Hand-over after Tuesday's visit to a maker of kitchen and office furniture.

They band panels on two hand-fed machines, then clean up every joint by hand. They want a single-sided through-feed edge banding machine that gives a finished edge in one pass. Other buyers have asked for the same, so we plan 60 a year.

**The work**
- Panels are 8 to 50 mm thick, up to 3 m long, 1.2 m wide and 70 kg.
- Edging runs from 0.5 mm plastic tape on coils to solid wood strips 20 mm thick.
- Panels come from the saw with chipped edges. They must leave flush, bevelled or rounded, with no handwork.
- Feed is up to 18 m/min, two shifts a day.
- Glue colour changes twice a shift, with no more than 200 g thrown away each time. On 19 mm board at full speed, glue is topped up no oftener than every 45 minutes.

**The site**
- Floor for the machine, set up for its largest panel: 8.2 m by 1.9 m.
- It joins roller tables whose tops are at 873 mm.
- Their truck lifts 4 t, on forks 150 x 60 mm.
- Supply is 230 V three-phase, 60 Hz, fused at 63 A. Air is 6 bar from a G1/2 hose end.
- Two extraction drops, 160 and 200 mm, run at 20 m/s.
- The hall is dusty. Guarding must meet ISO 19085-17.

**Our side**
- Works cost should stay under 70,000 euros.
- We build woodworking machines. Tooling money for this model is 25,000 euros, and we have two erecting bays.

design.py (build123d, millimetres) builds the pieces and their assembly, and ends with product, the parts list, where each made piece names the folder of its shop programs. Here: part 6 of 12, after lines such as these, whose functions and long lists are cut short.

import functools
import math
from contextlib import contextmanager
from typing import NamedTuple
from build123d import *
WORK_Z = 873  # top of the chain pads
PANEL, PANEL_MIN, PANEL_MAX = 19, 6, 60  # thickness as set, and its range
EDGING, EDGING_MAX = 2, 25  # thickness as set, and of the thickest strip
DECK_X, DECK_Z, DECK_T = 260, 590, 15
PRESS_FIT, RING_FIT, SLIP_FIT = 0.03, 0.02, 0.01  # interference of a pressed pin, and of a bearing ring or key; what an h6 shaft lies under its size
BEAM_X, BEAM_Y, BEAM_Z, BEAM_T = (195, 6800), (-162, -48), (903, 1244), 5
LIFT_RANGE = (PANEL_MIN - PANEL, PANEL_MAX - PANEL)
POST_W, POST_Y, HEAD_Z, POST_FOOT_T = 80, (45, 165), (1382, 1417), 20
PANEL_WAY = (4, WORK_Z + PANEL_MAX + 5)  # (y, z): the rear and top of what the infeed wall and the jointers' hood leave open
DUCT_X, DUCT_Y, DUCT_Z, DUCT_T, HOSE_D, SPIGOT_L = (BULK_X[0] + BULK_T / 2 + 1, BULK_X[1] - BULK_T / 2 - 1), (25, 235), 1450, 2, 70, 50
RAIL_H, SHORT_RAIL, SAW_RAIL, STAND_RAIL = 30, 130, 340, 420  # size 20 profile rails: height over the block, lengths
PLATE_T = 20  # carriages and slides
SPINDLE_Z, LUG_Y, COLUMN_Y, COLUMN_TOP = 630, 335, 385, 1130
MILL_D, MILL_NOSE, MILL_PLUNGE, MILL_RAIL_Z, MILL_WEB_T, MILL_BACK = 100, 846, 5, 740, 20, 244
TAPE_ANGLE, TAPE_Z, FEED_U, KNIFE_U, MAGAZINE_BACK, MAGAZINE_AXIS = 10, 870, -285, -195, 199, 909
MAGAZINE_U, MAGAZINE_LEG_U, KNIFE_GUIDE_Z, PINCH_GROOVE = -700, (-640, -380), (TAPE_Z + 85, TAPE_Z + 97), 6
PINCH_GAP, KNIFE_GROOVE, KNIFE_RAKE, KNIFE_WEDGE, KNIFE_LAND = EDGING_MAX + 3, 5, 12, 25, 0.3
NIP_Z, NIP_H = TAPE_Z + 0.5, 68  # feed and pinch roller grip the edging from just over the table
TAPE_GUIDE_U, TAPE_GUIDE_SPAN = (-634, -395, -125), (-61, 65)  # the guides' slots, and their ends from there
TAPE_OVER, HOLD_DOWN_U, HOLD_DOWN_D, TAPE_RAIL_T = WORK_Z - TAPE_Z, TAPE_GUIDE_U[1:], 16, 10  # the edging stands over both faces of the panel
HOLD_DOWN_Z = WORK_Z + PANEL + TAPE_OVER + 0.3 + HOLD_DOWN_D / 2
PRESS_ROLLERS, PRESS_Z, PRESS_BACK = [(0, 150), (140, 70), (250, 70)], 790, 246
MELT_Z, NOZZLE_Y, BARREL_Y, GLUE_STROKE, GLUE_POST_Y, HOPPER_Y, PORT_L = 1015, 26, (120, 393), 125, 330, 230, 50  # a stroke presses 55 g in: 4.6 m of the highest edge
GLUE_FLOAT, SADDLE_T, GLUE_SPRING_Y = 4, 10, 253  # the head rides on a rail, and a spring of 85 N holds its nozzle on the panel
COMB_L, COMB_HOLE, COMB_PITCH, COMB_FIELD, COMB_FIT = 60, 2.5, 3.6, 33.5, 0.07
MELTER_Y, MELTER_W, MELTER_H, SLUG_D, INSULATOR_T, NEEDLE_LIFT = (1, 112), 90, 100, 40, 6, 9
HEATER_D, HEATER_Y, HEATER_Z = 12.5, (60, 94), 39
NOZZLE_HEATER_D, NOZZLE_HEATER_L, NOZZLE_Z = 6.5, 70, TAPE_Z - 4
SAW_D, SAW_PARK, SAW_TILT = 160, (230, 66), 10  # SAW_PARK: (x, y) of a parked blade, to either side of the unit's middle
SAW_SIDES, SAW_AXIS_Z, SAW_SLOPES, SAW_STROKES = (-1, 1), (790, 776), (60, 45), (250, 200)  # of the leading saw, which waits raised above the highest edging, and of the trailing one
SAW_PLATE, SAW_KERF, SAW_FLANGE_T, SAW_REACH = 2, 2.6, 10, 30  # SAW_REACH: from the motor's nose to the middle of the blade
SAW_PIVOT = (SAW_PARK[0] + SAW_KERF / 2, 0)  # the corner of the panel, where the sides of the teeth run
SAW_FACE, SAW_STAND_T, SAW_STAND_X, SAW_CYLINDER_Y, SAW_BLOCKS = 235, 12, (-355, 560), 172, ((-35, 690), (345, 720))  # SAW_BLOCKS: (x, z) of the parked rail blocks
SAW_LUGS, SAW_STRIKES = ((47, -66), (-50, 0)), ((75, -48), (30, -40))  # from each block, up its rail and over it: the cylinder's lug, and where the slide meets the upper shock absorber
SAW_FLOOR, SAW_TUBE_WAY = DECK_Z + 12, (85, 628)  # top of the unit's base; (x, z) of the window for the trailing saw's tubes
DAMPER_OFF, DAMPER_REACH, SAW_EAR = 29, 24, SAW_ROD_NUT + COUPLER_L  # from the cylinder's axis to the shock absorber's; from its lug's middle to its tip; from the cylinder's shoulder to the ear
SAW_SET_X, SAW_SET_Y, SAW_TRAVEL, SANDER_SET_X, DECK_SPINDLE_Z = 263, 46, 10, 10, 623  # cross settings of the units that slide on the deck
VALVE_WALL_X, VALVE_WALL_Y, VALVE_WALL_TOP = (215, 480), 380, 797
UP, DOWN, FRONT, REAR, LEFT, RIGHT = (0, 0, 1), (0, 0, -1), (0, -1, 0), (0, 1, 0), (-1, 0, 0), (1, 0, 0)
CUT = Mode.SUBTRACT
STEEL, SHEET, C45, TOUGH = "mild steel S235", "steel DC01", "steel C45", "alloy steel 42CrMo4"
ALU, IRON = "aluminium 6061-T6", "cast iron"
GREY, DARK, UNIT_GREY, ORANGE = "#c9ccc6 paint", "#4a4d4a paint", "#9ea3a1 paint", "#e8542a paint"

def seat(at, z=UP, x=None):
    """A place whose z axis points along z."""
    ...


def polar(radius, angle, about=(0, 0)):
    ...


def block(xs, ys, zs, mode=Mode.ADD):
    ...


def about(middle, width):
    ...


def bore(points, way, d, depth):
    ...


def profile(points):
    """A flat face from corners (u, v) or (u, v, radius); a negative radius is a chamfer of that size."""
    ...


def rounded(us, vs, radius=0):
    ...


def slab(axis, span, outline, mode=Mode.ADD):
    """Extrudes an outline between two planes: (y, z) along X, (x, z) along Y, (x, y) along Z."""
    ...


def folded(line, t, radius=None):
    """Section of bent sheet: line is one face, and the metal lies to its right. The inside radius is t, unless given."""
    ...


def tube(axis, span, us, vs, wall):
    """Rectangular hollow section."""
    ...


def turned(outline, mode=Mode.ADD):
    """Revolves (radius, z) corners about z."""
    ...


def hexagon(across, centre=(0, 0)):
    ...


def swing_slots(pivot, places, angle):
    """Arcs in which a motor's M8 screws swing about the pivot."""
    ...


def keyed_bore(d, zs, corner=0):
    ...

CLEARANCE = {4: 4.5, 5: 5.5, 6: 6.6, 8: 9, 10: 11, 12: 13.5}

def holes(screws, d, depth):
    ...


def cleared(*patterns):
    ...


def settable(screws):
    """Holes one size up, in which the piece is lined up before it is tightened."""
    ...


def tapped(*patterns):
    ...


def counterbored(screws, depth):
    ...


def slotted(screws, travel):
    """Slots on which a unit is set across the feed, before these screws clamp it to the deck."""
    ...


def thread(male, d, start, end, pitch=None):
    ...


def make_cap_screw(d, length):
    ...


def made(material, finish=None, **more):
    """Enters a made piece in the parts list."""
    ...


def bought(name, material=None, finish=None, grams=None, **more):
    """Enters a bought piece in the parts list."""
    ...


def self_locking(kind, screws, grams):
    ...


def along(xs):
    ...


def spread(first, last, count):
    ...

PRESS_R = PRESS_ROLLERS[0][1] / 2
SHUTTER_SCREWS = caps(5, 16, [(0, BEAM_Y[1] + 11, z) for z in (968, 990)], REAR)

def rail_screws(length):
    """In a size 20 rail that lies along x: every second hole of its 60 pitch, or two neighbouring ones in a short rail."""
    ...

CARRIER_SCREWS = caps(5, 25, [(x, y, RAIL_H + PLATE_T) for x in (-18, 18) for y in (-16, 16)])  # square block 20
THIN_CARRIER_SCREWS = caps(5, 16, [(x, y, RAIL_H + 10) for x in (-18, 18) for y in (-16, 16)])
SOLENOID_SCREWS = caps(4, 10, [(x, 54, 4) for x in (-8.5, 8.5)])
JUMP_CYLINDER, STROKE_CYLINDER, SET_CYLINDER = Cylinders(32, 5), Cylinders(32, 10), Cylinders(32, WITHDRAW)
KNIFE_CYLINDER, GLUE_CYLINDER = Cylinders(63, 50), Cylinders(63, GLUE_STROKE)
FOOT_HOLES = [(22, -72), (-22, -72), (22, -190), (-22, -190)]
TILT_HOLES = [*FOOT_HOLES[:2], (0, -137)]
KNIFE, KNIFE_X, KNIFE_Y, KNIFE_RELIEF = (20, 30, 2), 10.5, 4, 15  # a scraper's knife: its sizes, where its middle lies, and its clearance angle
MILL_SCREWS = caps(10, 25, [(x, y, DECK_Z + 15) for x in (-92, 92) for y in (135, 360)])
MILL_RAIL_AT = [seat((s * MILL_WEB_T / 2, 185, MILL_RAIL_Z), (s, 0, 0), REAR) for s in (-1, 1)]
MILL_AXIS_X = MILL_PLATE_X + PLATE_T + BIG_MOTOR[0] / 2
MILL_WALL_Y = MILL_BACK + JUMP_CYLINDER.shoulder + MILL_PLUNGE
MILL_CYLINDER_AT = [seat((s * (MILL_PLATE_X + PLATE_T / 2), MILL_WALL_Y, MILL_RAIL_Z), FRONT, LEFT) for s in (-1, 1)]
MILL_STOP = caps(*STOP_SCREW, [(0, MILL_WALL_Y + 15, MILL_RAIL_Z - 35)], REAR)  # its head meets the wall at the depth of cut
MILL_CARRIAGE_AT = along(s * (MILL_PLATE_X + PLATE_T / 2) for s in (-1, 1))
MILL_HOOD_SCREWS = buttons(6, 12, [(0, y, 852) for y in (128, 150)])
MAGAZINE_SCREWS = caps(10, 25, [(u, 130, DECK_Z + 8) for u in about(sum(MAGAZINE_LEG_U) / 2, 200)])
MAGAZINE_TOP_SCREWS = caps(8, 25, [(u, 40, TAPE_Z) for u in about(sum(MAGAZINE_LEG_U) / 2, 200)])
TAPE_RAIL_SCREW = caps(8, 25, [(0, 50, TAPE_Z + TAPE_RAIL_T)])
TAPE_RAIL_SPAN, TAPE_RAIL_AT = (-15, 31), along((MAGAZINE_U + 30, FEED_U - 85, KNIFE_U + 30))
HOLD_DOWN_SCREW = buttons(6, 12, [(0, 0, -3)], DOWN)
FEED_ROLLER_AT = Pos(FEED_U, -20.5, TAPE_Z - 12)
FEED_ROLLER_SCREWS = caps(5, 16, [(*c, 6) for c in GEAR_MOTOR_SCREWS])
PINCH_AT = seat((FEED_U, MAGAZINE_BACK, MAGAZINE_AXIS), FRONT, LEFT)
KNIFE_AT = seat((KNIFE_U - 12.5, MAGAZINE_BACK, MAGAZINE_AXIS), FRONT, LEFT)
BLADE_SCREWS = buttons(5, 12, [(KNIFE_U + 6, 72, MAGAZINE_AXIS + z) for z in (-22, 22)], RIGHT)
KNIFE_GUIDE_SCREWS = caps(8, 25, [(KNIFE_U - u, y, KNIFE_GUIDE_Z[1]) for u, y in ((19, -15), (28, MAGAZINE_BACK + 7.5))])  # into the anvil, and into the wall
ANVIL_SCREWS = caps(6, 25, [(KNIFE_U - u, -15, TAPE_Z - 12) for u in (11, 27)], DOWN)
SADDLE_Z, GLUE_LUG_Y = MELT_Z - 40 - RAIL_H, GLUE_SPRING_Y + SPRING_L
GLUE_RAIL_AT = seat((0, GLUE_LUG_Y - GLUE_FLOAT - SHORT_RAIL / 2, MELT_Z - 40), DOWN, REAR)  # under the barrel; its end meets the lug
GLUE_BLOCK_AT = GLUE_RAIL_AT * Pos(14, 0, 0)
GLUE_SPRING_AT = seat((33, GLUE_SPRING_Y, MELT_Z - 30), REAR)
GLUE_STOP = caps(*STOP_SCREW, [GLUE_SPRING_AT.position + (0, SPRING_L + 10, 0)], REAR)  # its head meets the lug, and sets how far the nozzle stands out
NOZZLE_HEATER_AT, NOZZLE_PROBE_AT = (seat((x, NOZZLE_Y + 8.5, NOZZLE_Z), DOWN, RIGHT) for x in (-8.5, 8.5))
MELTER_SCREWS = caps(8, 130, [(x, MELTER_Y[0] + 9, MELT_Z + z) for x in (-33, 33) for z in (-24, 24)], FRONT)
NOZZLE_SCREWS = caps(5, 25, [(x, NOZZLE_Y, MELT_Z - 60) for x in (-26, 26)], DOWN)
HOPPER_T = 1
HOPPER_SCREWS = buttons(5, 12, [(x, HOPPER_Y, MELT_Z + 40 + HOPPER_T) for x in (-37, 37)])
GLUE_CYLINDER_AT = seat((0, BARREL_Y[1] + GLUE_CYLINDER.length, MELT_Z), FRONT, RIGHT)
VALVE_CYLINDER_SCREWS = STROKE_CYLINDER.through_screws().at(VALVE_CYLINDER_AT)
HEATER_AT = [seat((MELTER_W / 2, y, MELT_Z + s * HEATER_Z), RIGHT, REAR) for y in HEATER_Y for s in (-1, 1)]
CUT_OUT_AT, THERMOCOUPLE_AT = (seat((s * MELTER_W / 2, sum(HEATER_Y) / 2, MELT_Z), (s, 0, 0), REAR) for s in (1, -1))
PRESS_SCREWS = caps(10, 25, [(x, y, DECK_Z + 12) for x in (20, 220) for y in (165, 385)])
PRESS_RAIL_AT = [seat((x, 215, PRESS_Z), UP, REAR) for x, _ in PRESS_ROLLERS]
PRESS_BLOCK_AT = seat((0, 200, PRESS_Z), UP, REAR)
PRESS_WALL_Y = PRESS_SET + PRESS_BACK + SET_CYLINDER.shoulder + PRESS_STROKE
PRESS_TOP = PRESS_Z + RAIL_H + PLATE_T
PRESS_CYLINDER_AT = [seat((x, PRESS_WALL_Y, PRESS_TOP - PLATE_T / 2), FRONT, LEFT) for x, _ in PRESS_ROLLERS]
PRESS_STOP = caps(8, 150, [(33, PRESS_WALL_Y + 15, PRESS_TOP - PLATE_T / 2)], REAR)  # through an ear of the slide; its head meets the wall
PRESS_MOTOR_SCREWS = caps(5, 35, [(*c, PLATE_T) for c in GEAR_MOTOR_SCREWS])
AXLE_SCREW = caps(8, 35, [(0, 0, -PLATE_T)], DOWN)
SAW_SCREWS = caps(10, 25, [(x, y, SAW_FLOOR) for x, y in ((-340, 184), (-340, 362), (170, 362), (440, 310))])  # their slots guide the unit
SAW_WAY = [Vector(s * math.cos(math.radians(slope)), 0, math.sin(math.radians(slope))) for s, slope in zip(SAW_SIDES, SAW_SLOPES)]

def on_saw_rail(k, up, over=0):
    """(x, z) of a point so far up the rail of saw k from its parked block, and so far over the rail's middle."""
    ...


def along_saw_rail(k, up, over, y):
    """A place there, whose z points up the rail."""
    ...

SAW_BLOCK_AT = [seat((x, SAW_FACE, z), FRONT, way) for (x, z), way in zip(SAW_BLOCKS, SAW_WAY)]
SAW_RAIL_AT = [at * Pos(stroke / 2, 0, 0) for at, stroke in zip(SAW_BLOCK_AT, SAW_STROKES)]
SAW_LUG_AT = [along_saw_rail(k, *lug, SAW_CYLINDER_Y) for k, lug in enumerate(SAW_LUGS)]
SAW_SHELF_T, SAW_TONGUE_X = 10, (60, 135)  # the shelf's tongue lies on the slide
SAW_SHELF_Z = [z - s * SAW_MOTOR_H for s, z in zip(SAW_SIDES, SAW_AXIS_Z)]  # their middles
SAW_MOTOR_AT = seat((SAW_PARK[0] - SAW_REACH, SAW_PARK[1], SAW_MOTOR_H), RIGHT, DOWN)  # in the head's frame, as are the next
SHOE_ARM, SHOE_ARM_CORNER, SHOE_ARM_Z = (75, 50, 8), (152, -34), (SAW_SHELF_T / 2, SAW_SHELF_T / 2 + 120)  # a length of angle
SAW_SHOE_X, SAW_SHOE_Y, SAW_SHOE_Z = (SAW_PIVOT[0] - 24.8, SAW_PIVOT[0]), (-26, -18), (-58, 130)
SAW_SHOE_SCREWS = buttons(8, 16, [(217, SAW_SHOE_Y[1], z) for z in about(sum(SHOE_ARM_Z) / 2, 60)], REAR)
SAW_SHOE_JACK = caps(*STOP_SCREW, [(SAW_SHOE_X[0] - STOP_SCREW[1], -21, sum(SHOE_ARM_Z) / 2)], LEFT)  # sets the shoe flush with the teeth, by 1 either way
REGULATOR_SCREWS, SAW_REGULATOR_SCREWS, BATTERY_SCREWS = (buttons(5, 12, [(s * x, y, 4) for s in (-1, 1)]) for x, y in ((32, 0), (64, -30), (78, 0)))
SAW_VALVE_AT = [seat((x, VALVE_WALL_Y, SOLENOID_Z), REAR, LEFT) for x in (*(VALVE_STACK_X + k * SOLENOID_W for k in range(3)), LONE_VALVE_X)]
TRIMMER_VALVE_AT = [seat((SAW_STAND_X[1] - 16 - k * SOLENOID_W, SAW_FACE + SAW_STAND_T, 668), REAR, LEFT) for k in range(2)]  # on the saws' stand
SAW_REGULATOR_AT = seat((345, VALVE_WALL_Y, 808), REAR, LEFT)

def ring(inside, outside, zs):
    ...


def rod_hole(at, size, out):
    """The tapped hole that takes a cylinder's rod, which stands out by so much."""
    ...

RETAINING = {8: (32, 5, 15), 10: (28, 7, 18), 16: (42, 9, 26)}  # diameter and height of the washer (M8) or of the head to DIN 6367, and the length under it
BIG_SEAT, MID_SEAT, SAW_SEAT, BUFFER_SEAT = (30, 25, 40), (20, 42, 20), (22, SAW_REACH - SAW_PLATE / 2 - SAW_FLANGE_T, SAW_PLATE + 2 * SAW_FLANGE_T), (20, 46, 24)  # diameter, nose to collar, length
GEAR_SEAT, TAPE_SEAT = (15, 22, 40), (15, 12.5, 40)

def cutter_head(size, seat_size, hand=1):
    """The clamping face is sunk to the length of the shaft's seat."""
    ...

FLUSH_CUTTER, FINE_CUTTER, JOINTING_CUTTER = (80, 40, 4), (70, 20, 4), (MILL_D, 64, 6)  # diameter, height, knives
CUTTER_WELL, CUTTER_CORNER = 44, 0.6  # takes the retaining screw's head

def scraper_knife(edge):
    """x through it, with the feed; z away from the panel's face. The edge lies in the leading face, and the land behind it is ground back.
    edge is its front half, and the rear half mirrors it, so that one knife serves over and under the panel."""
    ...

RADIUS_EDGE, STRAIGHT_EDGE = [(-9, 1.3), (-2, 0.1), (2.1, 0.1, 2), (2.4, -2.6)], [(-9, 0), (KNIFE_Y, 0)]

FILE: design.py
@bought(f"carbide flat knife 20 x 30 x 2, clearance {KNIFE_RELIEF} degrees", "tungsten carbide", "grey steel", 16)
def make_glue_knife():
    return scraper_knife(STRAIGHT_EDGE)


BUFFING_WHEEL = "stitched cloth buffing wheel 160 x 20, clinched in a steel hub, bore 20 with keyway"


@bought(BUFFING_WHEEL, "fabric", "#d9c56a fabric", 140)
def make_buffing_wheel():
    with BuildPart() as wheel:
        turned([(16, 2), (80, 2, 5), (80, 22, 5), (16, 22)])
    return wheel.part


@bought(BUFFING_WHEEL, "steel", "zinc steel", 150)
def make_buffing_hub():
    with BuildPart() as hub:
        turned([(0, 0), (30, 0), (30, 2), (16, 2), (16, 22), (30, 22), (30, 24), (0, 24)])
        keyed_bore(BUFFER_SEAT[0], (0, 24))
    return hub.part


# ================================================================ Pre-milling unit
MILL_TOP = 850


@made(STEEL, UNIT_GREY)
def make_mill_base():
    with BuildPart() as base:
        slab("Z", (DECK_Z, DECK_Z + 15), rounded(about(0, 220), (112, 380), 8))
        cleared(MILL_SCREWS)
    return base.part


@made(STEEL, UNIT_GREY)
def make_mill_web():
    with BuildPart() as web:
        slab("X", about(0, MILL_WEB_T), [(116, DECK_Z + 15), (MILL_WALL_Y, DECK_Z + 15), (MILL_WALL_Y, 790), (170, MILL_TOP), (116, MILL_TOP)])
        tapped(rail_screws(SHORT_RAIL).at(*MILL_RAIL_AT), MILL_HOOD_SCREWS)
    return web.part


@made(STEEL, UNIT_GREY)
def make_mill_wall():
    with BuildPart() as wall:
        slab("Y", (MILL_WALL_Y, MILL_WALL_Y + 15), [(-80, DECK_Z + 15), (80, DECK_Z + 15), (80, 790, 10), (-80, 790, 10)])
        cleared(JUMP_CYLINDER.rear_screws(15).at(*MILL_CYLINDER_AT), MILL_STOP.at(*MILL_CARRIAGE_AT))
    return wall.part


@self_locking("cap screw", MILL_STOP, 41)
def make_stop_screw():
    return make_cap_screw(MILL_STOP.d, MILL_STOP.length)


@made(ALU, "aluminium")
def make_mill_carriage():
    xs = about(0, PLATE_T)
    with BuildPart() as plate:
        slab("X", xs, [(10, 635, 6), (100, 635, 6), (MILL_BACK + 25, 692, 3), (MILL_BACK + 25, 714, 2), (MILL_BACK, 714, 11), (MILL_BACK, 775, 6), (100, 790, 6), (10, 790, 6)])
        bore([(xs[0], MILL_D / 2 + y, MILL_NOSE + z) for y, z in FOOT_HOLES], RIGHT, CLEARANCE[8], PLATE_T)
        cleared(CARRIER_SCREWS.at(seat((xs[0] - RAIL_H, 200, MILL_RAIL_Z), RIGHT, REAR)))
        bore([(0, MILL_BACK, MILL_RAIL_Z)], FRONT, 10, 20)
        tapped(MILL_STOP)
    return plate.part


@bought("diamond-tipped jointing cutter 100 x 64, left hand, bore 30 with keyway, balanced for 15000 rpm", "steel", "steel", 2200)
def make_jointing_cutter():
    return cutter_head(JOINTING_CUTTER, BIG_SEAT, -1)  # cuts against the feed


@bought("diamond-tipped jointing cutter 100 x 64, right hand, bore 30 with keyway, balanced for 15000 rpm", "steel", "steel", 2200)
def make_climb_cutter():
    return cutter_head(JOINTING_CUTTER, BIG_SEAT)  # cuts with the feed


MILL_HOOD_W, MILL_HOOD_TOP = 2 * MILL_AXIS_X + MILL_D + 12, 952


@made(SHEET, ORANGE)
def make_mill_hood():
    with BuildPart() as hood:
        slab("X", about(0, MILL_HOOD_W), folded([(162, MILL_TOP), (112, MILL_TOP), (112, MILL_HOOD_TOP), (PANEL_WAY[0], MILL_HOOD_TOP)], 2))
        left, right = about(0, MILL_HOOD_W + 8)
        slab("Y", (PANEL_WAY[0], 106), folded([(right, MILL_TOP), (right, MILL_HOOD_TOP), (left, MILL_HOOD_TOP), (left, MILL_TOP)], 2))
        bore([(s * MILL_AXIS_X, 55, MILL_HOOD_TOP) for s in (-1, 1)], UP, HOSE_D - 3, 2)
        cleared(MILL_HOOD_SCREWS)
    return hood.part


# ================================================================ Magazine: x along the tape, which runs at y = 0
# Strips come in straight, behind the jointers and the nozzle. The gaps pass EDGING_MAX; the rollers' force bends wood up to 12 thick onto the panel
RAM_U, RAM_Y, RAM_Z, BLADE_T = KNIFE_U - 25, (55, MAGAZINE_BACK - KNIFE_CYLINDER.shoulder), about(MAGAZINE_AXIS, 74), 6
BLADE_Z, BLADE_BACK = (TAPE_Z - KNIFE_GROOVE + 0.3, KNIFE_GUIDE_Z[0] + KNIFE_GROOVE - 0.3), RAM_Y[1] + 12
MAGAZINE_WALL_U = (FEED_U - 32, KNIFE_U + 40)
BLADE_EDGE = [(EDGING_MAX + 5, BLADE_Z[1]), (EDGING_MAX + 5 + KNIFE_RAKE, BLADE_Z[0])]  # (y, z)


def blade_groove(play=0.02):
    """Under and over the edging, the blade itself runs in this, and so can't come nearer the anvil than 0.03."""
    return rounded((KNIFE_U - play, KNIFE_U + BLADE_T + play), (-23, BLADE_BACK + 6), 2.5)


def fork_groove():
    """It guides the pinch fork, whose lower cheek runs under the table's face."""
    return rounded(about(FEED_U, 36.2), (1, MAGAZINE_BACK - SET_CYLINDER.shoulder + 6), 4)


@made(STEEL, UNIT_GREY)
def make_magazine_leg():
    with BuildPart() as leg:
        slab("X", MAGAZINE_LEG_U, folded([(155, DECK_Z), (85, DECK_Z), (85, TAPE_Z - 20), (22, TAPE_Z - 20)], 8, 12))
        cleared(MAGAZINE_SCREWS)
        tapped(MAGAZINE_TOP_SCREWS)
    return leg.part


@made(STEEL, "zinc steel")
def make_magazine_table():
    zs, (left, right) = (TAPE_Z - 12, TAPE_Z), MAGAZINE_WALL_U
    with BuildPart() as table:
        slab("Z", zs, [(MAGAZINE_U, -20, 5), (FEED_U - 160, -20), (FEED_U - 100, -8), (FEED_U - 42, -8, 5), (FEED_U - 42, -63, 5), (FEED_U + 42, -63), (KNIFE_U + 15, -30), (-78, -12), (-78, 22), (right + 15, 70, 15),
                       (right + 15, MAGAZINE_BACK + 15), (left, MAGAZINE_BACK + 15), (left, 120, 15), (MAGAZINE_U, 120, 10)])
        bore([FEED_ROLLER_AT.position], UP, 24, 12)
        slab("Z", (TAPE_Z - KNIFE_GROOVE, TAPE_Z), blade_groove(), CUT)
        slab("Z", (TAPE_Z - PINCH_GROOVE, TAPE_Z), fork_groove(), CUT)
        cleared(MAGAZINE_TOP_SCREWS, ANVIL_SCREWS)
        tapped(TAPE_RAIL_SCREW.at(*TAPE_RAIL_AT))
        counterbored(FEED_ROLLER_SCREWS.at(FEED_ROLLER_AT), 6)
    return table.part


@made(STEEL, "zinc steel")
def make_tape_guide():
    (start, end), width = TAPE_GUIDE_SPAN, CLEARANCE[HOLD_DOWN_SCREW.d]
    low, high = (HOLD_DOWN_Z + lift + s * width / 2 for lift, s in zip(LIFT_RANGE, (-1, 1)))
    with BuildPart() as strip:  # three make the channel's front side, each flared where the edging comes in; a hold-down is set for the edging's height in the slot
        slab("Z", (TAPE_Z, TAPE_Z + 84), folded([(start, -9), (start + 20, -1), (end, -1)], 3))
        slab("Y", (-4, -1), rounded(about(0, width), (low, high), width / 2), CUT)
    return strip.part


@made(C45, "chrome")
def make_tape_hold_down():
    r, length = HOLD_DOWN_D / 2, EDGING_MAX + 1
    with BuildPart() as pin:  # keeps the edging from climbing
        turned([(0, 0), (r, 0, -0.5), (r, length, -1), (0, length)])
        tapped(HOLD_DOWN_SCREW)
    return pin.part


@made(STEEL, "zinc steel")
def make_tape_rail():
    width, (start, end), y = CLEARANCE[TAPE_RAIL_SCREW.d], TAPE_RAIL_SPAN, TAPE_RAIL_SCREW.seats[0].position.Y
    with BuildPart() as rail:  # a row of them is the channel's rear side, and keeps the edging upright; they are set back for thicker edging
        zs = (TAPE_Z, TAPE_Z + TAPE_RAIL_T)
        slab("Z", zs, [(start, EDGING + 7, 2), (start + 20, EDGING, 20), (end, EDGING, 2), (end, 66, 5), (start, 66, 5)])
        slab("Z", zs, rounded(about(0, width), (y + EDGING - EDGING_MAX - width / 2, y + 2 + width / 2), width / 2), CUT)
    return rail.part


@made(STEEL, "zinc steel")
def make_magazine_wall():
    with BuildPart() as wall:
        block(MAGAZINE_WALL_U, (MAGAZINE_BACK, MAGAZINE_BACK + 15), (TAPE_Z, KNIFE_GUIDE_Z[0]))
        tapped(KNIFE_GUIDE_SCREWS)
        cleared(SET_CYLINDER.rear_screws(15).at(PINCH_AT), KNIFE_CYLINDER.rear_screws(15).at(KNIFE_AT))
    return wall.part


def driven_roller(d, high, seat_size, well):
    """From its shaft's collar upward; the end screw lies in a well."""
    with BuildPart() as roller:
        turned([(0, 0), (d / 2, 0, 1), (d / 2, high, 1), (well / 2, high), (well / 2, seat_size[2]), (0, seat_size[2])])
        keyed_bore(seat_size[0], (0, seat_size[2]))
    return roller.part


@made(C45)
def make_tape_roller():
    return driven_roller(40, NIP_H, TAPE_SEAT, RETAINING[8][0] + 0.5)


PINCH_ROLLER_Y = 14.5 + PINCH_GAP


@made(ALU, "aluminium")
def make_pinch_fork():
    with BuildPart() as fork:
        block(about(FEED_U, 36), (PINCH_ROLLER_Y - 9, MAGAZINE_BACK - SET_CYLINDER.shoulder), (TAPE_Z - PINCH_GROOVE + 0.1, TAPE_Z + 78))
        block(about(FEED_U, 36), (PINCH_ROLLER_Y - 9, PINCH_ROLLER_Y + 18), about(NIP_Z + NIP_H / 2, NIP_H + 0.4), CUT)
        bore([(FEED_U, PINCH_ROLLER_Y, TAPE_Z - PINCH_GROOVE)], UP, 10 - PRESS_FIT, 78 + PINCH_GROOVE)
        rod_hole(PINCH_AT, SET_CYLINDER, 0)
    return fork.part


@made("acetal (POM)", "#ecece0 plastic")
def make_pinch_roller():
    with BuildPart() as roller:
        turned([(5.1, -NIP_H / 2), (15, -NIP_H / 2, -0.5), (15, NIP_H / 2, -0.5), (5.1, NIP_H / 2)])
    return roller.part


@made(STEEL, "blackened steel")
def make_knife_ram():
    with BuildPart() as ram:
        block((RAM_U, KNIFE_U), RAM_Y, RAM_Z)
        rod_hole(KNIFE_AT, KNIFE_CYLINDER, 0)
        tapped(BLADE_SCREWS)
    return ram.part


@made("tool steel O1")
def make_guillotine_blade():
    top, foot = (Vector(KNIFE_U + KNIFE_LAND, *end) for end in BLADE_EDGE)
    with BuildPart() as blade:  # raked, so that 1400 N shear tape of 3 x 66
        slab("X", (KNIFE_U, KNIFE_U + BLADE_T), [*BLADE_EDGE, (BLADE_BACK, BLADE_Z[0]), (BLADE_BACK, BLADE_Z[1])])
        bevel = profile([(0, 0), (BLADE_T, 0), (BLADE_T, BLADE_T / math.tan(math.radians(KNIFE_WEDGE)))])
        extrude(seat(foot, top - foot, RIGHT) * bevel, amount=100, both=True, mode=CUT)
        cleared(BLADE_SCREWS)
    return blade.part


@made("tool steel O1")
def make_anvil():
    with BuildPart() as anvil:
        block((KNIFE_U - 35, KNIFE_U - 0.05), (-28, -1), (TAPE_Z, KNIFE_GUIDE_Z[0]))
        tapped(ANVIL_SCREWS, KNIFE_GUIDE_SCREWS)
    return anvil.part


@made(IRON, "grey steel")
def make_knife_guide():
    low = KNIFE_GUIDE_Z[0]
    with BuildPart() as bridge:  # guides the blade's top, and ties the anvil to the cylinder's wall
        slab("Z", KNIFE_GUIDE_Z, rounded((KNIFE_U - 37, KNIFE_U + 16), (-28, MAGAZINE_BACK + 17), 3))
        slab("Z", (low, low + KNIFE_GROOVE), blade_groove(), CUT)
        bore([(KNIFE_AT * Pos(*port)).position for port in KNIFE_CYLINDER.ports], UP, 18, 30)  # for the air fittings
        cleared(KNIFE_GUIDE_SCREWS)
    return bridge.part


# ================================================================ Glue station
@made(STEEL, UNIT_GREY)
def make_glue_post():
    with BuildPart() as post:
        tube("Z", (DECK_Z + POST_FOOT_T, SADDLE_Z - SADDLE_T), about(0, 60), about(GLUE_POST_Y, 60), 5)
    return post.part


@made(STEEL, UNIT_GREY)
def make_glue_saddle():
    with BuildPart() as saddle:
        slab("Z", (SADDLE_Z - SADDLE_T, SADDLE_Z), rounded(about(0, 90), (GLUE_BLOCK_AT.position.Y - 35, GLUE_POST_Y + 38), 5))
        cleared(THIN_CARRIER_SCREWS.at(GLUE_BLOCK_AT))
    return saddle.part


@made(STEEL, UNIT_GREY)
def make_glue_lug():
    (x, _, z), under = GLUE_SPRING_AT.position, MELT_Z - 42
    with BuildPart() as lug:
        slab("Y", (GLUE_LUG_Y, GLUE_LUG_Y + 10), [(x + 12, SADDLE_Z), (-15, SADDLE_Z), (-15, under, 3), (x - 12, under, 2), (x - 12, z + 13, 3), (x + 12, z + 13, 3)])
        cleared(GLUE_STOP)
    return lug.part


@made(ALU, "aluminium")
def make_glue_barrel():
    with BuildPart() as barrel:
        block(about(0, 90), BARREL_Y, about(MELT_Z, 80))
        bore([(0, BARREL_Y[0], MELT_Z)], REAR, SLUG_D, BARREL_Y[1] - BARREL_Y[0])
        slab("Z", (MELT_Z, MELT_Z + 40), rounded(about(0, 36), about(HOPPER_Y, PORT_L), 8), CUT)
        for s in (-1, 1):  # room for the cylinder's screws
            slab("X", (s * 19, s * 45), rounded((BARREL_Y[1] - 110, BARREL_Y[1] - 15), about(MELT_Z + s * 35, 40), 6), CUT)
        slab("X", (19, 45), rounded((GLUE_SPRING_Y, BARREL_Y[1] + 15), about(MELT_Z - 35, 40), 6), CUT)  # for the spring and its lug
        tapped(rail_screws(SHORT_RAIL).at(GLUE_RAIL_AT), GLUE_STOP, MELTER_SCREWS, HOPPER_SCREWS)
        cleared(GLUE_CYLINDER.front_screws(15).at(GLUE_CYLINDER_AT))
    return barrel.part


@made("bronze CuSn12", "bronze")
def make_glue_piston():
    with BuildPart() as piston:  # from the rod's lock nut
        turned([(6, 0), (SLUG_D / 2 - 0.04, 0, -1), (SLUG_D / 2 - 0.04, GLUE_STROKE, -1), (0, GLUE_STROKE), (0, 20), (6, 20)])
    return piston.part


MELTER_Z, VALVE_DEPTH, NUT_ROOM, SEAL_LEAD = about(MELT_Z, MELTER_H), 58, 18, 1.2
SEAL_LEAD_AT = (0, NOZZLE_Y, MELTER_Z[1] - NUT_ROOM)
GLUE_WAY, GLUE_OUTLET, NEEDLE_D = 10, 8, 11  # with comb and slot they take 8 of the piston's 15 bar, for 4.4 cm3/s at 80 Pa s


@made(ALU, "aluminium")
def make_melter():
    rear, mouth = (0, MELTER_Y[1], MELT_Z), (0, NOZZLE_Y, MELTER_Z[1])
    with BuildPart() as melter:
        block(about(0, MELTER_W), MELTER_Y, MELTER_Z)
        bore([rear], FRONT, SLUG_D, COMB_L)
        bore([rear], FRONT, SLUG_D - 4, COMB_L + 8)  # the melt gathers behind the comb
        bore([rear], FRONT, GLUE_WAY, MELTER_Y[1] - NOZZLE_Y)
        for d, depth in ((22, NUT_ROOM), (16, VALVE_DEPTH), (GLUE_OUTLET, MELTER_H)):  # room for the lock nut, valve chamber, outlet
            bore([mouth], DOWN, d, depth)
        with Locations(SEAL_LEAD_AT):  # leads the needle's O-ring in, at 30 degrees
            Cone(8, 8 + SEAL_LEAD, SEAL_LEAD * math.sqrt(3), align=(Align.CENTER, Align.CENTER, Align.MAX), mode=CUT)
        for d, depth in ((14, 14), (HEATER_D, MELTER_W)):  # tapped M14 x 1.5 at the mouth
            bore([at.position for at in HEATER_AT], LEFT, d, depth)
        bore([CUT_OUT_AT.position], LEFT, 4, 9)  # tapped
        bore([THERMOCOUPLE_AT.position], RIGHT, 6, 16)  # tapped
        counterbored(MELTER_SCREWS, 10)
        tapped(NOZZLE_SCREWS, VALVE_CYLINDER_SCREWS)
    return melter.part


def comb_holes():
    """A honeycomb pattern, within a circle."""
    grid = [polar(j * COMB_PITCH, 60, (i * COMB_PITCH, 0)) for i in range(-5, 6) for j in range(-5, 6)]
    return [p for p in grid if math.hypot(*p) < COMB_FIELD / 2]


def comb_blank():
    r = (SLUG_D + COMB_FIT) / 2
    with BuildPart() as blank:
        turned([(0, 0), (r, 0, -0.5), (r, COMB_L, -0.5), (0, COMB_L)])
    return blank.part


@made(ALU, "aluminium")
def make_melting_comb():
    with BuildPart() as comb:  # pressed into the melter; its 85 bores part the slug into strands, and heat them over 400 cm2
        add(comb_blank())
        bore([(*p, 0) for p in comb_holes()], UP, COMB_HOLE, COMB_L)
    return comb.part


@bought("screw-in cartridge heater 12.5 x 80, M14 x 1.5, 230 V 1000 W", "stainless steel 304", "stainless steel", 70, threads=[thread(True, 14, (0, 0, 0), (0, 0, -9), 1.5)])
def make_cartridge_heater():
    with BuildPart() as heater:
        turned([(0, -89), (HEATER_D / 2 - 0.02, -89, -0.5), (HEATER_D / 2 - 0.02, -9), (7, -9), (7, 0), (0, 0)])
        slab("Z", (0, 8), hexagon(17))
    return heater.part


@bought("screw-in cartridge heater 6.5 x 60, M8 x 1, 230 V 160 W", "stainless steel 304", "stainless steel", 18, threads=[thread(True, 8, (0, 0, 0), (0, 0, -8), 1)])
def make_nozzle_heater():
    r, tip = NOZZLE_HEATER_D / 2 - 0.02, 2 - NOZZLE_HEATER_L
    with BuildPart() as heater:
        turned([(0, tip), (r, tip, -0.5), (r, -8), (4, -8), (4, 0), (0, 0)])
        slab("Z", (0, 6), hexagon(10))
    return heater.part


@bought("screw-in thermocouple type J, M6", "stainless steel 304", "stainless steel", 7, threads=[thread(True, 6, (0, 0, 0), (0, 0, -12))])
def make_thermocouple():
    with BuildPart() as probe:
        turned([(0, -12), (3, -12, -0.5), (3, 0), (2.5, 0), (2.5, 12), (0, 12)])
        slab("Z", (0, 5), hexagon(10))
    return probe.part


@bought("ceramic bimetal cut-out 240 C, manual reset, stud M4, 250 V 16 A", "steatite and brass", "white plastic", 9, threads=[thread(True, 4, (0, 0, 0), (0, 0, -6))])
def make_cut_out():
    with BuildPart() as limiter:
        turned([(0, -6), (2, -6), (2, 0), (8, 0), (8, 12, -1), (0, 12)])
        slab("Z", (0, 4), hexagon(17))
    return limiter.part


@made("PEEK", "#b8a078 plastic")
def make_melter_insulator():
    ys = (MELTER_Y[1], MELTER_Y[1] + INSULATOR_T)
    with BuildPart() as plate:  # keeps the slug in the barrel cool, so that it seals
        slab("Y", ys, rounded(about(0, MELTER_W), about(MELT_Z, 72), 6))
        bore([(0, ys[0], MELT_Z)], REAR, SLUG_D, INSULATOR_T)
        cleared(MELTER_SCREWS)
    return plate.part


@made("PEEK", "#b8a078 plastic")
def make_valve_insulator():
    with BuildPart() as plate:
        slab("Z", (MELTER_Z[1], MELTER_Z[1] + INSULATOR_T), rounded(about(0, STROKE_CYLINDER.side), about(NOZZLE_Y, STROKE_CYLINDER.side), 5))
        bore([(0, NOZZLE_Y, MELTER_Z[1])], UP, 22, INSULATOR_T)
        cleared(VALVE_CYLINDER_SCREWS)
    return plate.part


@made("stainless steel 304", "stainless steel")
def make_heat_shield():
    half, rear = MELTER_W / 2 + 32, BARREL_Y[0]
    with BuildPart() as shield:  # clamped between the insulator and the barrel
        slab("Z", MELTER_Z, folded([(-half, 10), (-half, rear), (half, rear), (half, 10)], rear - MELTER_Y[1] - INSULATOR_T))
        bore([(0, rear, MELT_Z)], FRONT, SLUG_D + 0.5, 5)
        for s in (-1, 1):  # a socket spanner reaches the heaters, and they come out, through these notches
            slab("X", (half - 5, half), rounded((HEATER_Y[0] - 13, HEATER_Y[1] + 13), about(MELT_Z + s * (HEATER_Z + 7), 40), 8), CUT)
        cleared(MELTER_SCREWS)
    return shield.part


NEEDLE_SEAL_Z = 21  # from the rod's lock nut


@made("stainless steel 303")
def make_valve_needle():
    (low, high), body, tip = about(NEEDLE_SEAL_Z, 2.65), 26, VALVE_DEPTH + INSULATOR_T + STROKE_CYLINDER.length - STROKE_CYLINDER.shoulder - NEEDLE_LIFT
    with BuildPart() as needle:  # from the rod's lock nut; 480 N hold it on the chamber's floor against 230 N of the glue
        turned([(5, 0), (7.95, 0, -0.5), (7.95, low), (6.35, low), (6.35, high), (7.95, high), (7.95, body, -0.5), (NEEDLE_D / 2, body), (NEEDLE_D / 2, tip, -0.5), (0, tip), (0, 18), (5, 18)])
    return needle.part


@bought("ORING 12.5x2", "rubber FKM", "black rubber", 0.3)
def make_needle_seal():
    with BuildPart() as seal:
        Torus(7.25, 1)
    return seal.part


NOZZLE_FACE, NOZZLE_BACK, NOZZLE_W, LIP_W, NOZZLE_SLOT = -0.5, 42, 30, 12, 2  # the panel pushes the lip back to the edge line
GLUE_FILM, NOZZLE_LEAD = 0.2, 3


def nozzle_section(play=0):
    """The first land of the lip rides on the panel's edge; the slot and the second lie back by the film."""
    half, face, back = NOZZLE_W / 2 + play, NOZZLE_FACE - play, NOZZLE_BACK + play
    return [(-half, face + NOZZLE_LEAD, 3), (-LIP_W / 2, face), (-3, face), (-1.5, face + GLUE_FILM), (LIP_W / 2, face + GLUE_FILM), (half, face + NOZZLE_LEAD, 3), (half, back, 3), (-half, back, 3)]


@made(TOUGH, "chrome")
def make_glue_nozzle():
    top, half, ear = MELTER_Z[0], NOZZLE_W / 2, NOZZLE_Y - 8
    with BuildPart() as nozzle:
        slab("Z", (NOZZLE_Z, top), nozzle_section())
        slab("Z", (top - 10, top), [*nozzle_section()[:-2], (half, ear, 11), (34, ear), (34, NOZZLE_BACK), (-34, NOZZLE_BACK), (-34, ear), (-half, ear, 11)])
        bore([(0, NOZZLE_Y, top)], DOWN, GLUE_WAY, top - WORK_Z)
        block(about(0, NOZZLE_SLOT), (NOZZLE_FACE, NOZZLE_Y), (WORK_Z, WORK_Z + PANEL_MAX), CUT)
        for d, depth in ((8, 12), (NOZZLE_HEATER_D, NOZZLE_HEATER_L)):  # tapped M8 x 1 at the mouth
            bore([NOZZLE_HEATER_AT.position], UP, d, depth)
        bore([NOZZLE_PROBE_AT.position], UP, 6, 16)  # tapped
        cleared(NOZZLE_SCREWS)
    return nozzle.part


SHUTTER_Z = (WORK_Z + PANEL + 0.5, WORK_Z + PANEL + 0.5 + PANEL_MAX - PANEL_MIN)
SHUTTER_PLAY, SHUTTER_LIP = 0.04, (-26, 12)  # the lip's end, and its height
SHUTTER_SLEEVE, SHUTTER_WALL = 20, (NOZZLE_FACE - 8, NOZZLE_FACE + 2 * GLUE_FILM)


def shutter_outline():
    (low, high), (end, thick), front, face = SHUTTER_Z, SHUTTER_LIP, *SHUTTER_WALL
    return [(front, low), (NOZZLE_BACK + 5, low), (NOZZLE_BACK + 5, low + SHUTTER_SLEEVE), (face, low + SHUTTER_SLEEVE), (face, high), (end, high, -1), (end, high - thick, -1), (front, high - thick)]


@made("bronze CuSn12", "bronze")
def make_nozzle_shutter():
    with BuildPart() as shutter:  # a sleeve on the nozzle, hot with it; its front covers the slot above the panel
        slab("X", about(0, NOZZLE_W + 10), shutter_outline())
        slab("Z", SHUTTER_Z, nozzle_section(SHUTTER_PLAY), CUT)
    return shutter.part


@made(STEEL, "zinc steel")
def make_shutter_fork():
    y, (end, thick), high = BEAM_Y[1], SHUTTER_LIP, SHUTTER_Z[1]
    low, tip = high - thick, end + 12
    with BuildPart() as fork:  # on the beam; it takes the shutter up and down, and lets it float with the nozzle
        slab("X", about(0, 15), [(y, low - 12), (tip, low - 12, 3), (tip, low), (end - 2, low), (end - 2, high + 0.3), (tip, high + 0.3), (tip, high + 12, 3), (y + 11, high + 12, 3), (y + 11, 1000), (y, 1000)])
        settable(SHUTTER_SCREWS)
    return fork.part


HOPPER_Z, HOPPER_D, HOPPER_MOUTH = (MELT_Z + 40, MELT_Z + 130, MELT_Z + 300), 200, 60


@made("stainless steel 304", "stainless steel")
def make_hopper():
    (low, knee, top), r, t = HOPPER_Z, HOPPER_D / 2, HOPPER_T
    with BuildPart() as hopper:  # about its own axis; 7 litres: 4 kg of pellets
        turned(folded([(HOPPER_MOUTH / 2, low + t), (48, low + t), (r, knee), (r, top)], t, 4))
        cleared(HOPPER_SCREWS.at(Pos(0, -HOPPER_Y, 0)))
    return hopper.part


@made("stainless steel 304", "stainless steel")
def make_hopper_lid():
    top, r = HOPPER_Z[2], HOPPER_D / 2 + HOPPER_T + 0.6
    with BuildPart() as lid:
        turned(folded([(r, top - 15), (r, top), (0, top)], HOPPER_T, 1))
    return lid.part


# ================================================================ Pressure unit
PRESS_SPAN = (-50, 300)


@made(STEEL, UNIT_GREY)
def make_press_base():
    with BuildPart() as base:
        slab("Z", (DECK_Z, DECK_Z + 12), rounded(PRESS_SPAN, (148, 402), 8))
        cleared(PRESS_SCREWS)
    return base.part


@made(STEEL, UNIT_GREY)
def make_press_upright():
    with BuildPart() as upright:
        block(about(0, 12), (152, PRESS_WALL_Y + 10), (DECK_Z + 12, PRESS_Z - 15))
        slab("X", about(0, 12), rounded((195, PRESS_WALL_Y - 35), (DECK_Z + 50, PRESS_Z - 50), 20), CUT)
    return upright.part


@made(STEEL, UNIT_GREY)
def make_press_table():
    with BuildPart() as table:
        slab("Z", (PRESS_Z - 15, PRESS_Z), rounded(PRESS_SPAN, (148, PRESS_WALL_Y + 15), 5))
        tapped(rail_screws(SHORT_RAIL).at(*PRESS_RAIL_AT))
    return table.part


@made(STEEL, UNIT_GREY)
def make_press_wall():
    with BuildPart() as wall:
        block(PRESS_SPAN, (PRESS_WALL_Y, PRESS_WALL_Y + 15), (PRESS_Z, PRESS_TOP + 16))
        cleared(SET_CYLINDER.rear_screws(15).at(*PRESS_CYLINDER_AT), PRESS_STOP.at(*along(x for x, _ in PRESS_ROLLERS)))
    return wall.part


@self_locking("cap screw", PRESS_STOP, 64)
def make_press_stop_screw():
    return make_cap_screw(PRESS_STOP.d, PRESS_STOP.length)


def press_slide(width, front):
    (x, _, z), ear = PRESS_STOP.seats[0].position, PRESS_BACK - 18
    slab("Z", (PRESS_TOP - PLATE_T, PRESS_TOP), [(-width / 2, front, 8), (width / 2, front, 8), (width / 2, 125, 8), (25, 170, 8), (25, ear, 3.5), (x + 10, ear, 3), (x + 10, PRESS_BACK, 3),
                                                 (-25, PRESS_BACK), (-25, 170, 8), (-width / 2, 125, 8)])
    cleared(CARRIER_SCREWS.at(PRESS_BLOCK_AT))
    bore([(0, PRESS_BACK, z)], FRONT, 10, 20)
    bore([(x, PRESS_BACK, z)], FRONT, PRESS_STOP.d, PRESS_BACK - ear)  # tapped


@made(ALU, "aluminium")
def make_main_slide():
    at = Pos(0, PRESS_R, PRESS_TOP - PLATE_T)
    with BuildPart() as slide:
        press_slide(90, 30)
        bore([at.position], UP, 24, PLATE_T)
        cleared(PRESS_MOTOR_SCREWS.at(at))
    return slide.part


@made(ALU, "aluminium")
def make_after_slide():
    with BuildPart() as slide:
        press_slide(60, 12)
        cleared(AXLE_SCREW.at(Pos(0, PRESS_ROLLERS[1][1] / 2, PRESS_TOP)))
    return slide.part


PRESS_ROLLER_Z = (PRESS_TOP + 12, TAPE_Z + 72)


@made(C45, "chrome")
def make_main_roller():
    r, hub = PRESS_R, PRESS_TOP - PLATE_T + GEAR_SEAT[1]
    low, top = TAPE_Z - 6 - hub, PRESS_ROLLER_Z[1] - hub
    with BuildPart() as roller:
        turned([(0, 0), (20, 0), (20, low), (r, low, 1), (r, top, 1), (r - 8, top), (r - 8, GEAR_SEAT[2], 4), (0, GEAR_SEAT[2])])
        keyed_bore(GEAR_SEAT[0], (0, GEAR_SEAT[2]))
    return roller.part


AXLE_SEATS = (26, 88)  # of the two bearings, above the slide
CLIP_Z = AXLE_SEATS[1] + 9

@made(C45)
def make_roller_pin():
    with BuildPart() as pin:  # shaft seats 6002
        r, groove = 7.505, (CLIP_Z, CLIP_Z + 1.1)
        turned([(0, 0), (14, 0, -0.5), (14, 10), (10, 14), (10, AXLE_SEATS[0]), (r, AXLE_SEATS[0]), (r, groove[0]), (7.15, groove[0]), (7.15, groove[1]), (r, groove[1]), (r, CLIP_Z + 4, -0.8), (0, CLIP_Z + 4)])
        tapped(AXLE_SCREW)
    return pin.part


@bought("shaft circlip DIN 471 15 x 1, groove 14.3 x 1.1", "spring steel", "blackened steel", 0.7, flexible=True)
def make_roller_circlip():
    with BuildPart() as clip:
        turned(rounded((7.15, 9.6), (0, 1)))
        block(about(0, 2), (0, 10), (0, 1), CUT)
    return clip.part


@bought("BEARING 6002")
def make_roller_bearing_inner():
    return ring(15, 20.4, (0, 9))


@bought("BEARING 6002")
def make_roller_bearing_outer():
    return ring(20.6, 32, (0, 9))


def idler(d, zs, crown=0, hub=None):
    """On two 6002 bearings; a crown keeps a belt in the middle, and a hub may reach down to the lower bearing."""
    low, high, r, seat_r = AXLE_SEATS[0] + 9, AXLE_SEATS[1], d / 2, 16 - RING_FIT / 2  # housing seats 6002
    barrel = [(r, z) for z in spread(*zs, 4)[1:3]] if crown else []
    foot = [(seat_r, hub, -0.5), (24, hub, -1), (24, zs[0], 3)] if hub else [(seat_r, zs[0], -0.5)]
    with BuildPart() as roller:
        turned([*foot, (r - crown, zs[0], -1), *barrel, (r - crown, zs[1], -1), (seat_r, zs[1], -0.5), (seat_r, high), (14, high), (14, low), (seat_r, low)])
    return roller.part


@made(C45, "chrome")
def make_after_roller():
    return idler(PRESS_ROLLERS[1][1], (TAPE_Z - 6 - PRESS_TOP, PRESS_ROLLER_Z[1] - PRESS_TOP))


# ================================================================ End cutting unit
@made(STEEL, UNIT_GREY)
def make_saw_base():
    with BuildPart() as base:
        slab("Z", (DECK_Z, SAW_FLOOR), [(SAW_STAND_X[0] - 5, 155, 10), (VALVE_WALL_X[1] + 8, 155, 10), (VALVE_WALL_X[1] + 8, VALVE_WALL_Y + 6, 16), (SAW_STAND_X[0] - 5, VALVE_WALL_Y + 6, 10)])
        slotted(SAW_SCREWS, SAW_TRAVEL)
    return base.part


@made(STEEL, UNIT_GREY)
def make_saw_nut():
    front = SAW_SET_Y + LUG_Y - 40
    with BuildPart() as nut:
        block(about(SAW_SET_X, 30), (front, front + 25), (SAW_FLOOR, SAW_FLOOR + 40))
        bore([(SAW_SET_X, front, DECK_SPINDLE_Z)], REAR, 12, 25)  # tapped M12
    return nut.part


@made(STEEL, UNIT_GREY)
def make_saw_stand():
    (first, last), ys, saddle, heel = SAW_STAND_X, (SAW_FACE, SAW_FACE + SAW_STAND_T), on_saw_rail(1, 0, 20), VALVE_WALL_X[1]
    trailing = [(heel, SAW_FLOOR), (last, 640, 10), (last, 830, 20), (*on_saw_rail(1, 276, -62), 8), (*on_saw_rail(1, 276, 20), 18), (*saddle, 30)]
    leading = [(-35, saddle[1], 30), (-183, 992, 10), (-280, 992, 10), (-280, 906, 30), (first, 850, 10), (first, SAW_FLOOR)]
    with BuildPart() as stand:  # an arm under each rail, and low between them, where the motors stand in the open
        slab("Y", ys, trailing + leading)
        for window in ([(370, 700), (465, 700), (465, 770), (452, 782)], [(-225, 735), (-335, 735), (-335, 800), (-307, 820)]):  # they also take a sling
            slab("Y", ys, [(*corner, 6) for corner in window], CUT)
        slab("Y", ys, rounded(about(SAW_TUBE_WAY[0], 60), about(SAW_TUBE_WAY[1], 26), 12), CUT)
        tapped(rail_screws(SAW_RAIL).at(*SAW_RAIL_AT))
        holes(SOLENOID_SCREWS.at(*TRIMMER_VALVE_AT), SOLENOID_SCREWS.d, 2 * SAW_STAND_T)  # tapped through
    return stand.part


@made(STEEL, UNIT_GREY)
def make_valve_plate():
    (first, last), front = VALVE_WALL_X, SAW_FACE + SAW_STAND_T
    with BuildPart() as plate:
        slab("Z", (SAW_FLOOR, VALVE_WALL_TOP), folded([(first, front), (first, VALVE_WALL_Y), (last, VALVE_WALL_Y), (last, front)], 6))
        bore([(SAW_SET_X, VALVE_WALL_Y, DECK_SPINDLE_Z)], FRONT, 16, 6)
        tapped(SOLENOID_SCREWS.at(*SAW_VALVE_AT), SAW_REGULATOR_SCREWS.at(SAW_REGULATOR_AT))
    return plate.part


SAW_NOSE = 2  # from the lug's origin to the cylinder's shoulder
SAW_CYLINDER_AT = [seat(at.position + way * SAW_NOSE, -way, (s * way.Z, 0, -s * way.X)) for s, at, way in zip(SAW_SIDES, SAW_LUG_AT, SAW_WAY)]


@made(STEEL, UNIT_GREY)
def make_saw_cylinder_ear():
    ears, faces, tie = [], [], SAW_FLOOR + 20
    for k, (up, over) in enumerate(SAW_LUGS):
        face, landing, root = up + SAW_NOSE - SAW_EAR, up + SAW_NOSE - 10 - DAMPER_REACH, over + DAMPER_OFF - 10  # the slide's shock absorber lands on a horn
        nose, top = on_saw_rail(k, face, over - 12), on_saw_rail(k, landing, root + 19)
        heel = on_saw_rail(k, landing - (top[1] - tie) / SAW_WAY[k].Z, root + 19)
        ears.append([(nose[0], SAW_FLOOR), nose, (*on_saw_rail(k, face, root), 3), on_saw_rail(k, landing, root), top, (*heel, 10)])
        faces.append(on_saw_rail(k, face, over))
    with BuildPart() as ear:  # y about its middle; each cylinder rides on its slide, and its rod's coupler stands on one end of this
        slab("Y", about(0, 20), ears[0] + ears[1][::-1])
        for (x, z), way in zip(faces, SAW_WAY):
            bore([(x, 0, z)], -way, 10, 22)  # tapped M10 x 1.25
    return ear.part


SAW_LEG_Y = (SAW_FACE - RAIL_H - 10, SAW_FACE - RAIL_H)
TOP_DAMPER_AT = [along_saw_rail(k, up + SAW_STROKES[k] + DAMPER_REACH, over, sum(SAW_LEG_Y) / 2) for k, (up, over) in enumerate(SAW_STRIKES)]


def saw_slide(k, outline):
    with BuildPart() as leg:
        slab("Y", SAW_LEG_Y, outline)
        cleared(THIN_CARRIER_SCREWS.at(SAW_BLOCK_AT[k]))
    return leg.part


@made(STEEL, UNIT_GREY)
def make_saw_slide():
    (near, far), top, (strike, _) = SAW_TONGUE_X, SAW_SHELF_Z[0] - SAW_SHELF_T / 2, SAW_STRIKES[0]
    shoulder = [(*on_saw_rail(0, strike, -72), 3), (*on_saw_rail(0, strike, -20), 3)]
    return saw_slide(0, [(-far, top), (-near, top), (5, 700, 10), (5, 650, 10), (-100, 650, 6), (-135, 675, 6), *shoulder])  # of the leading saw


@made(STEEL, UNIT_GREY)
def make_trailing_saw_slide():
    near, top, (strike, _) = SAW_TONGUE_X[0], SAW_SHELF_Z[1] - SAW_SHELF_T / 2, SAW_STRIKES[1]
    heel, root = on_saw_rail(1, -30, -52), on_saw_rail(1, (top - SAW_BLOCKS[1][1]) / SAW_WAY[1].Z - 30, 30)
    return saw_slide(1, [(near, top), (near, top - 35, 10), (250, heel[1], 30), (*heel, 10), (*on_saw_rail(1, strike, -52), 3), (*on_saw_rail(1, strike, 30), 6), (*root, 10)])


@made(STEEL, UNIT_GREY)
def make_saw_shelf():
    zs, nose, (near, far), (arm_x, arm_y) = about(0, SAW_SHELF_T), SAW_MOTOR_AT.position.X, SAW_TONGUE_X, SHOE_ARM_CORNER
    with BuildPart() as shelf:  # z about its middle
        slab("Z", zs, [(45, 32, 6), (arm_x - 8, 32, 10), (arm_x - 8, arm_y, 4), (190, arm_y, 4), (190, 100, 10), (far, 145, 10), (far, SAW_LEG_Y[1]), (near, SAW_LEG_Y[1]), (45, 130, 10)])
        for slot in swing_slots(SAW_PIVOT, [(nose + z, SAW_PARK[1] + y) for y, z in TILT_HOLES], -SAW_TILT):
            slab("Z", zs, slot, CUT)
    return shelf.part


@made(STEEL, UNIT_GREY)
def make_saw_lug():
    with BuildPart() as lug:  # z about its middle
        block((-18, SAW_LEG_Y[0] - SAW_CYLINDER_Y), (-18, DAMPER_OFF + 13), about(0, 20))
        bore([(0, 0, 10)], DOWN, 22, 20)  # tapped M22 x 1.5
        bore([(0, DAMPER_OFF, 10)], DOWN, 14, 20)  # tapped M14 x 1.5
    return lug.part


@made(STEEL, UNIT_GREY)
def make_damper_lug():
    with BuildPart() as lug:  # on the stand, at the top of the stroke
        block((-11, SAW_FACE - sum(SAW_LEG_Y) / 2), about(0, 30), about(0, 20))
        bore([(0, 0, 10)], DOWN, 14, 20)  # tapped M14 x 1.5
    return lug.part


@bought("hydraulic shock absorber M14 x 1.5, stroke 12, 30 J a stroke, with lock nut", "steel", "blackened steel", 75, threads=[thread(True, 14, (0, 0, -10), (0, 0, 52), 1.5)])
def make_shock_absorber():
    tip = -DAMPER_REACH
    with BuildPart() as damper:  # about the lug's middle; it takes 13 J of the slide at full speed, and is drawn in one with its plunger pushed in
        turned([(0, tip), (5, tip), (5, tip + 2), (7, tip + 2), (7, 52, -1), (0, 52)])
        slab("Z", (-16, -10), hexagon(17))
    return damper.part


@made(STEEL, UNIT_GREY)
def make_shoe_arm():
    (short, long, t), (x, y) = SHOE_ARM, SHOE_ARM_CORNER
    with BuildPart() as arm:  # in the head's frame
        slab("Z", SHOE_ARM_Z, [(x, y), (x + short, y), (x + short, y + t), (x + t, y + t), (x + t, y + long), (x, y + long)])
        tapped(SAW_SHOE_SCREWS, SAW_SHOE_JACK)
    return arm.part


@made("tool steel O1", "ground steel")
def make_saw_shoe():
    with BuildPart() as shoe:  # its hardened face lies against the panel's end in the plane of the cut, so that the slide keeps pace with the panel
        slab("Y", SAW_SHOE_Y, rounded(SAW_SHOE_X, SAW_SHOE_Z, 3))
        holes(SAW_SHOE_SCREWS, 10, SAW_SHOE_SCREWS.length)
    return shoe.part


@bought(f"carbide-tipped saw blade {SAW_D} x {SAW_KERF} x 22, 24 teeth", "steel", "steel", 310)
def make_saw_blade():
    r = SAW_D / 2
    teeth = [[polar(radius, 15 * k + a) for radius, a in ((r - 8, 0), (r, -0.8), (r - 3, 8))] for k in range(24)]
    with BuildPart() as blade:
        slab("Z", (0, SAW_PLATE), sum(teeth, []))
        for tooth in teeth:  # the tips are wider than the plate
            slab("Z", about(SAW_PLATE / 2, SAW_KERF), tooth)
        keyed_bore(SAW_SEAT[0], (0, SAW_PLATE), CUTTER_CORNER)
    return blade.part


FLANGE_RELIEF = (46, 1)
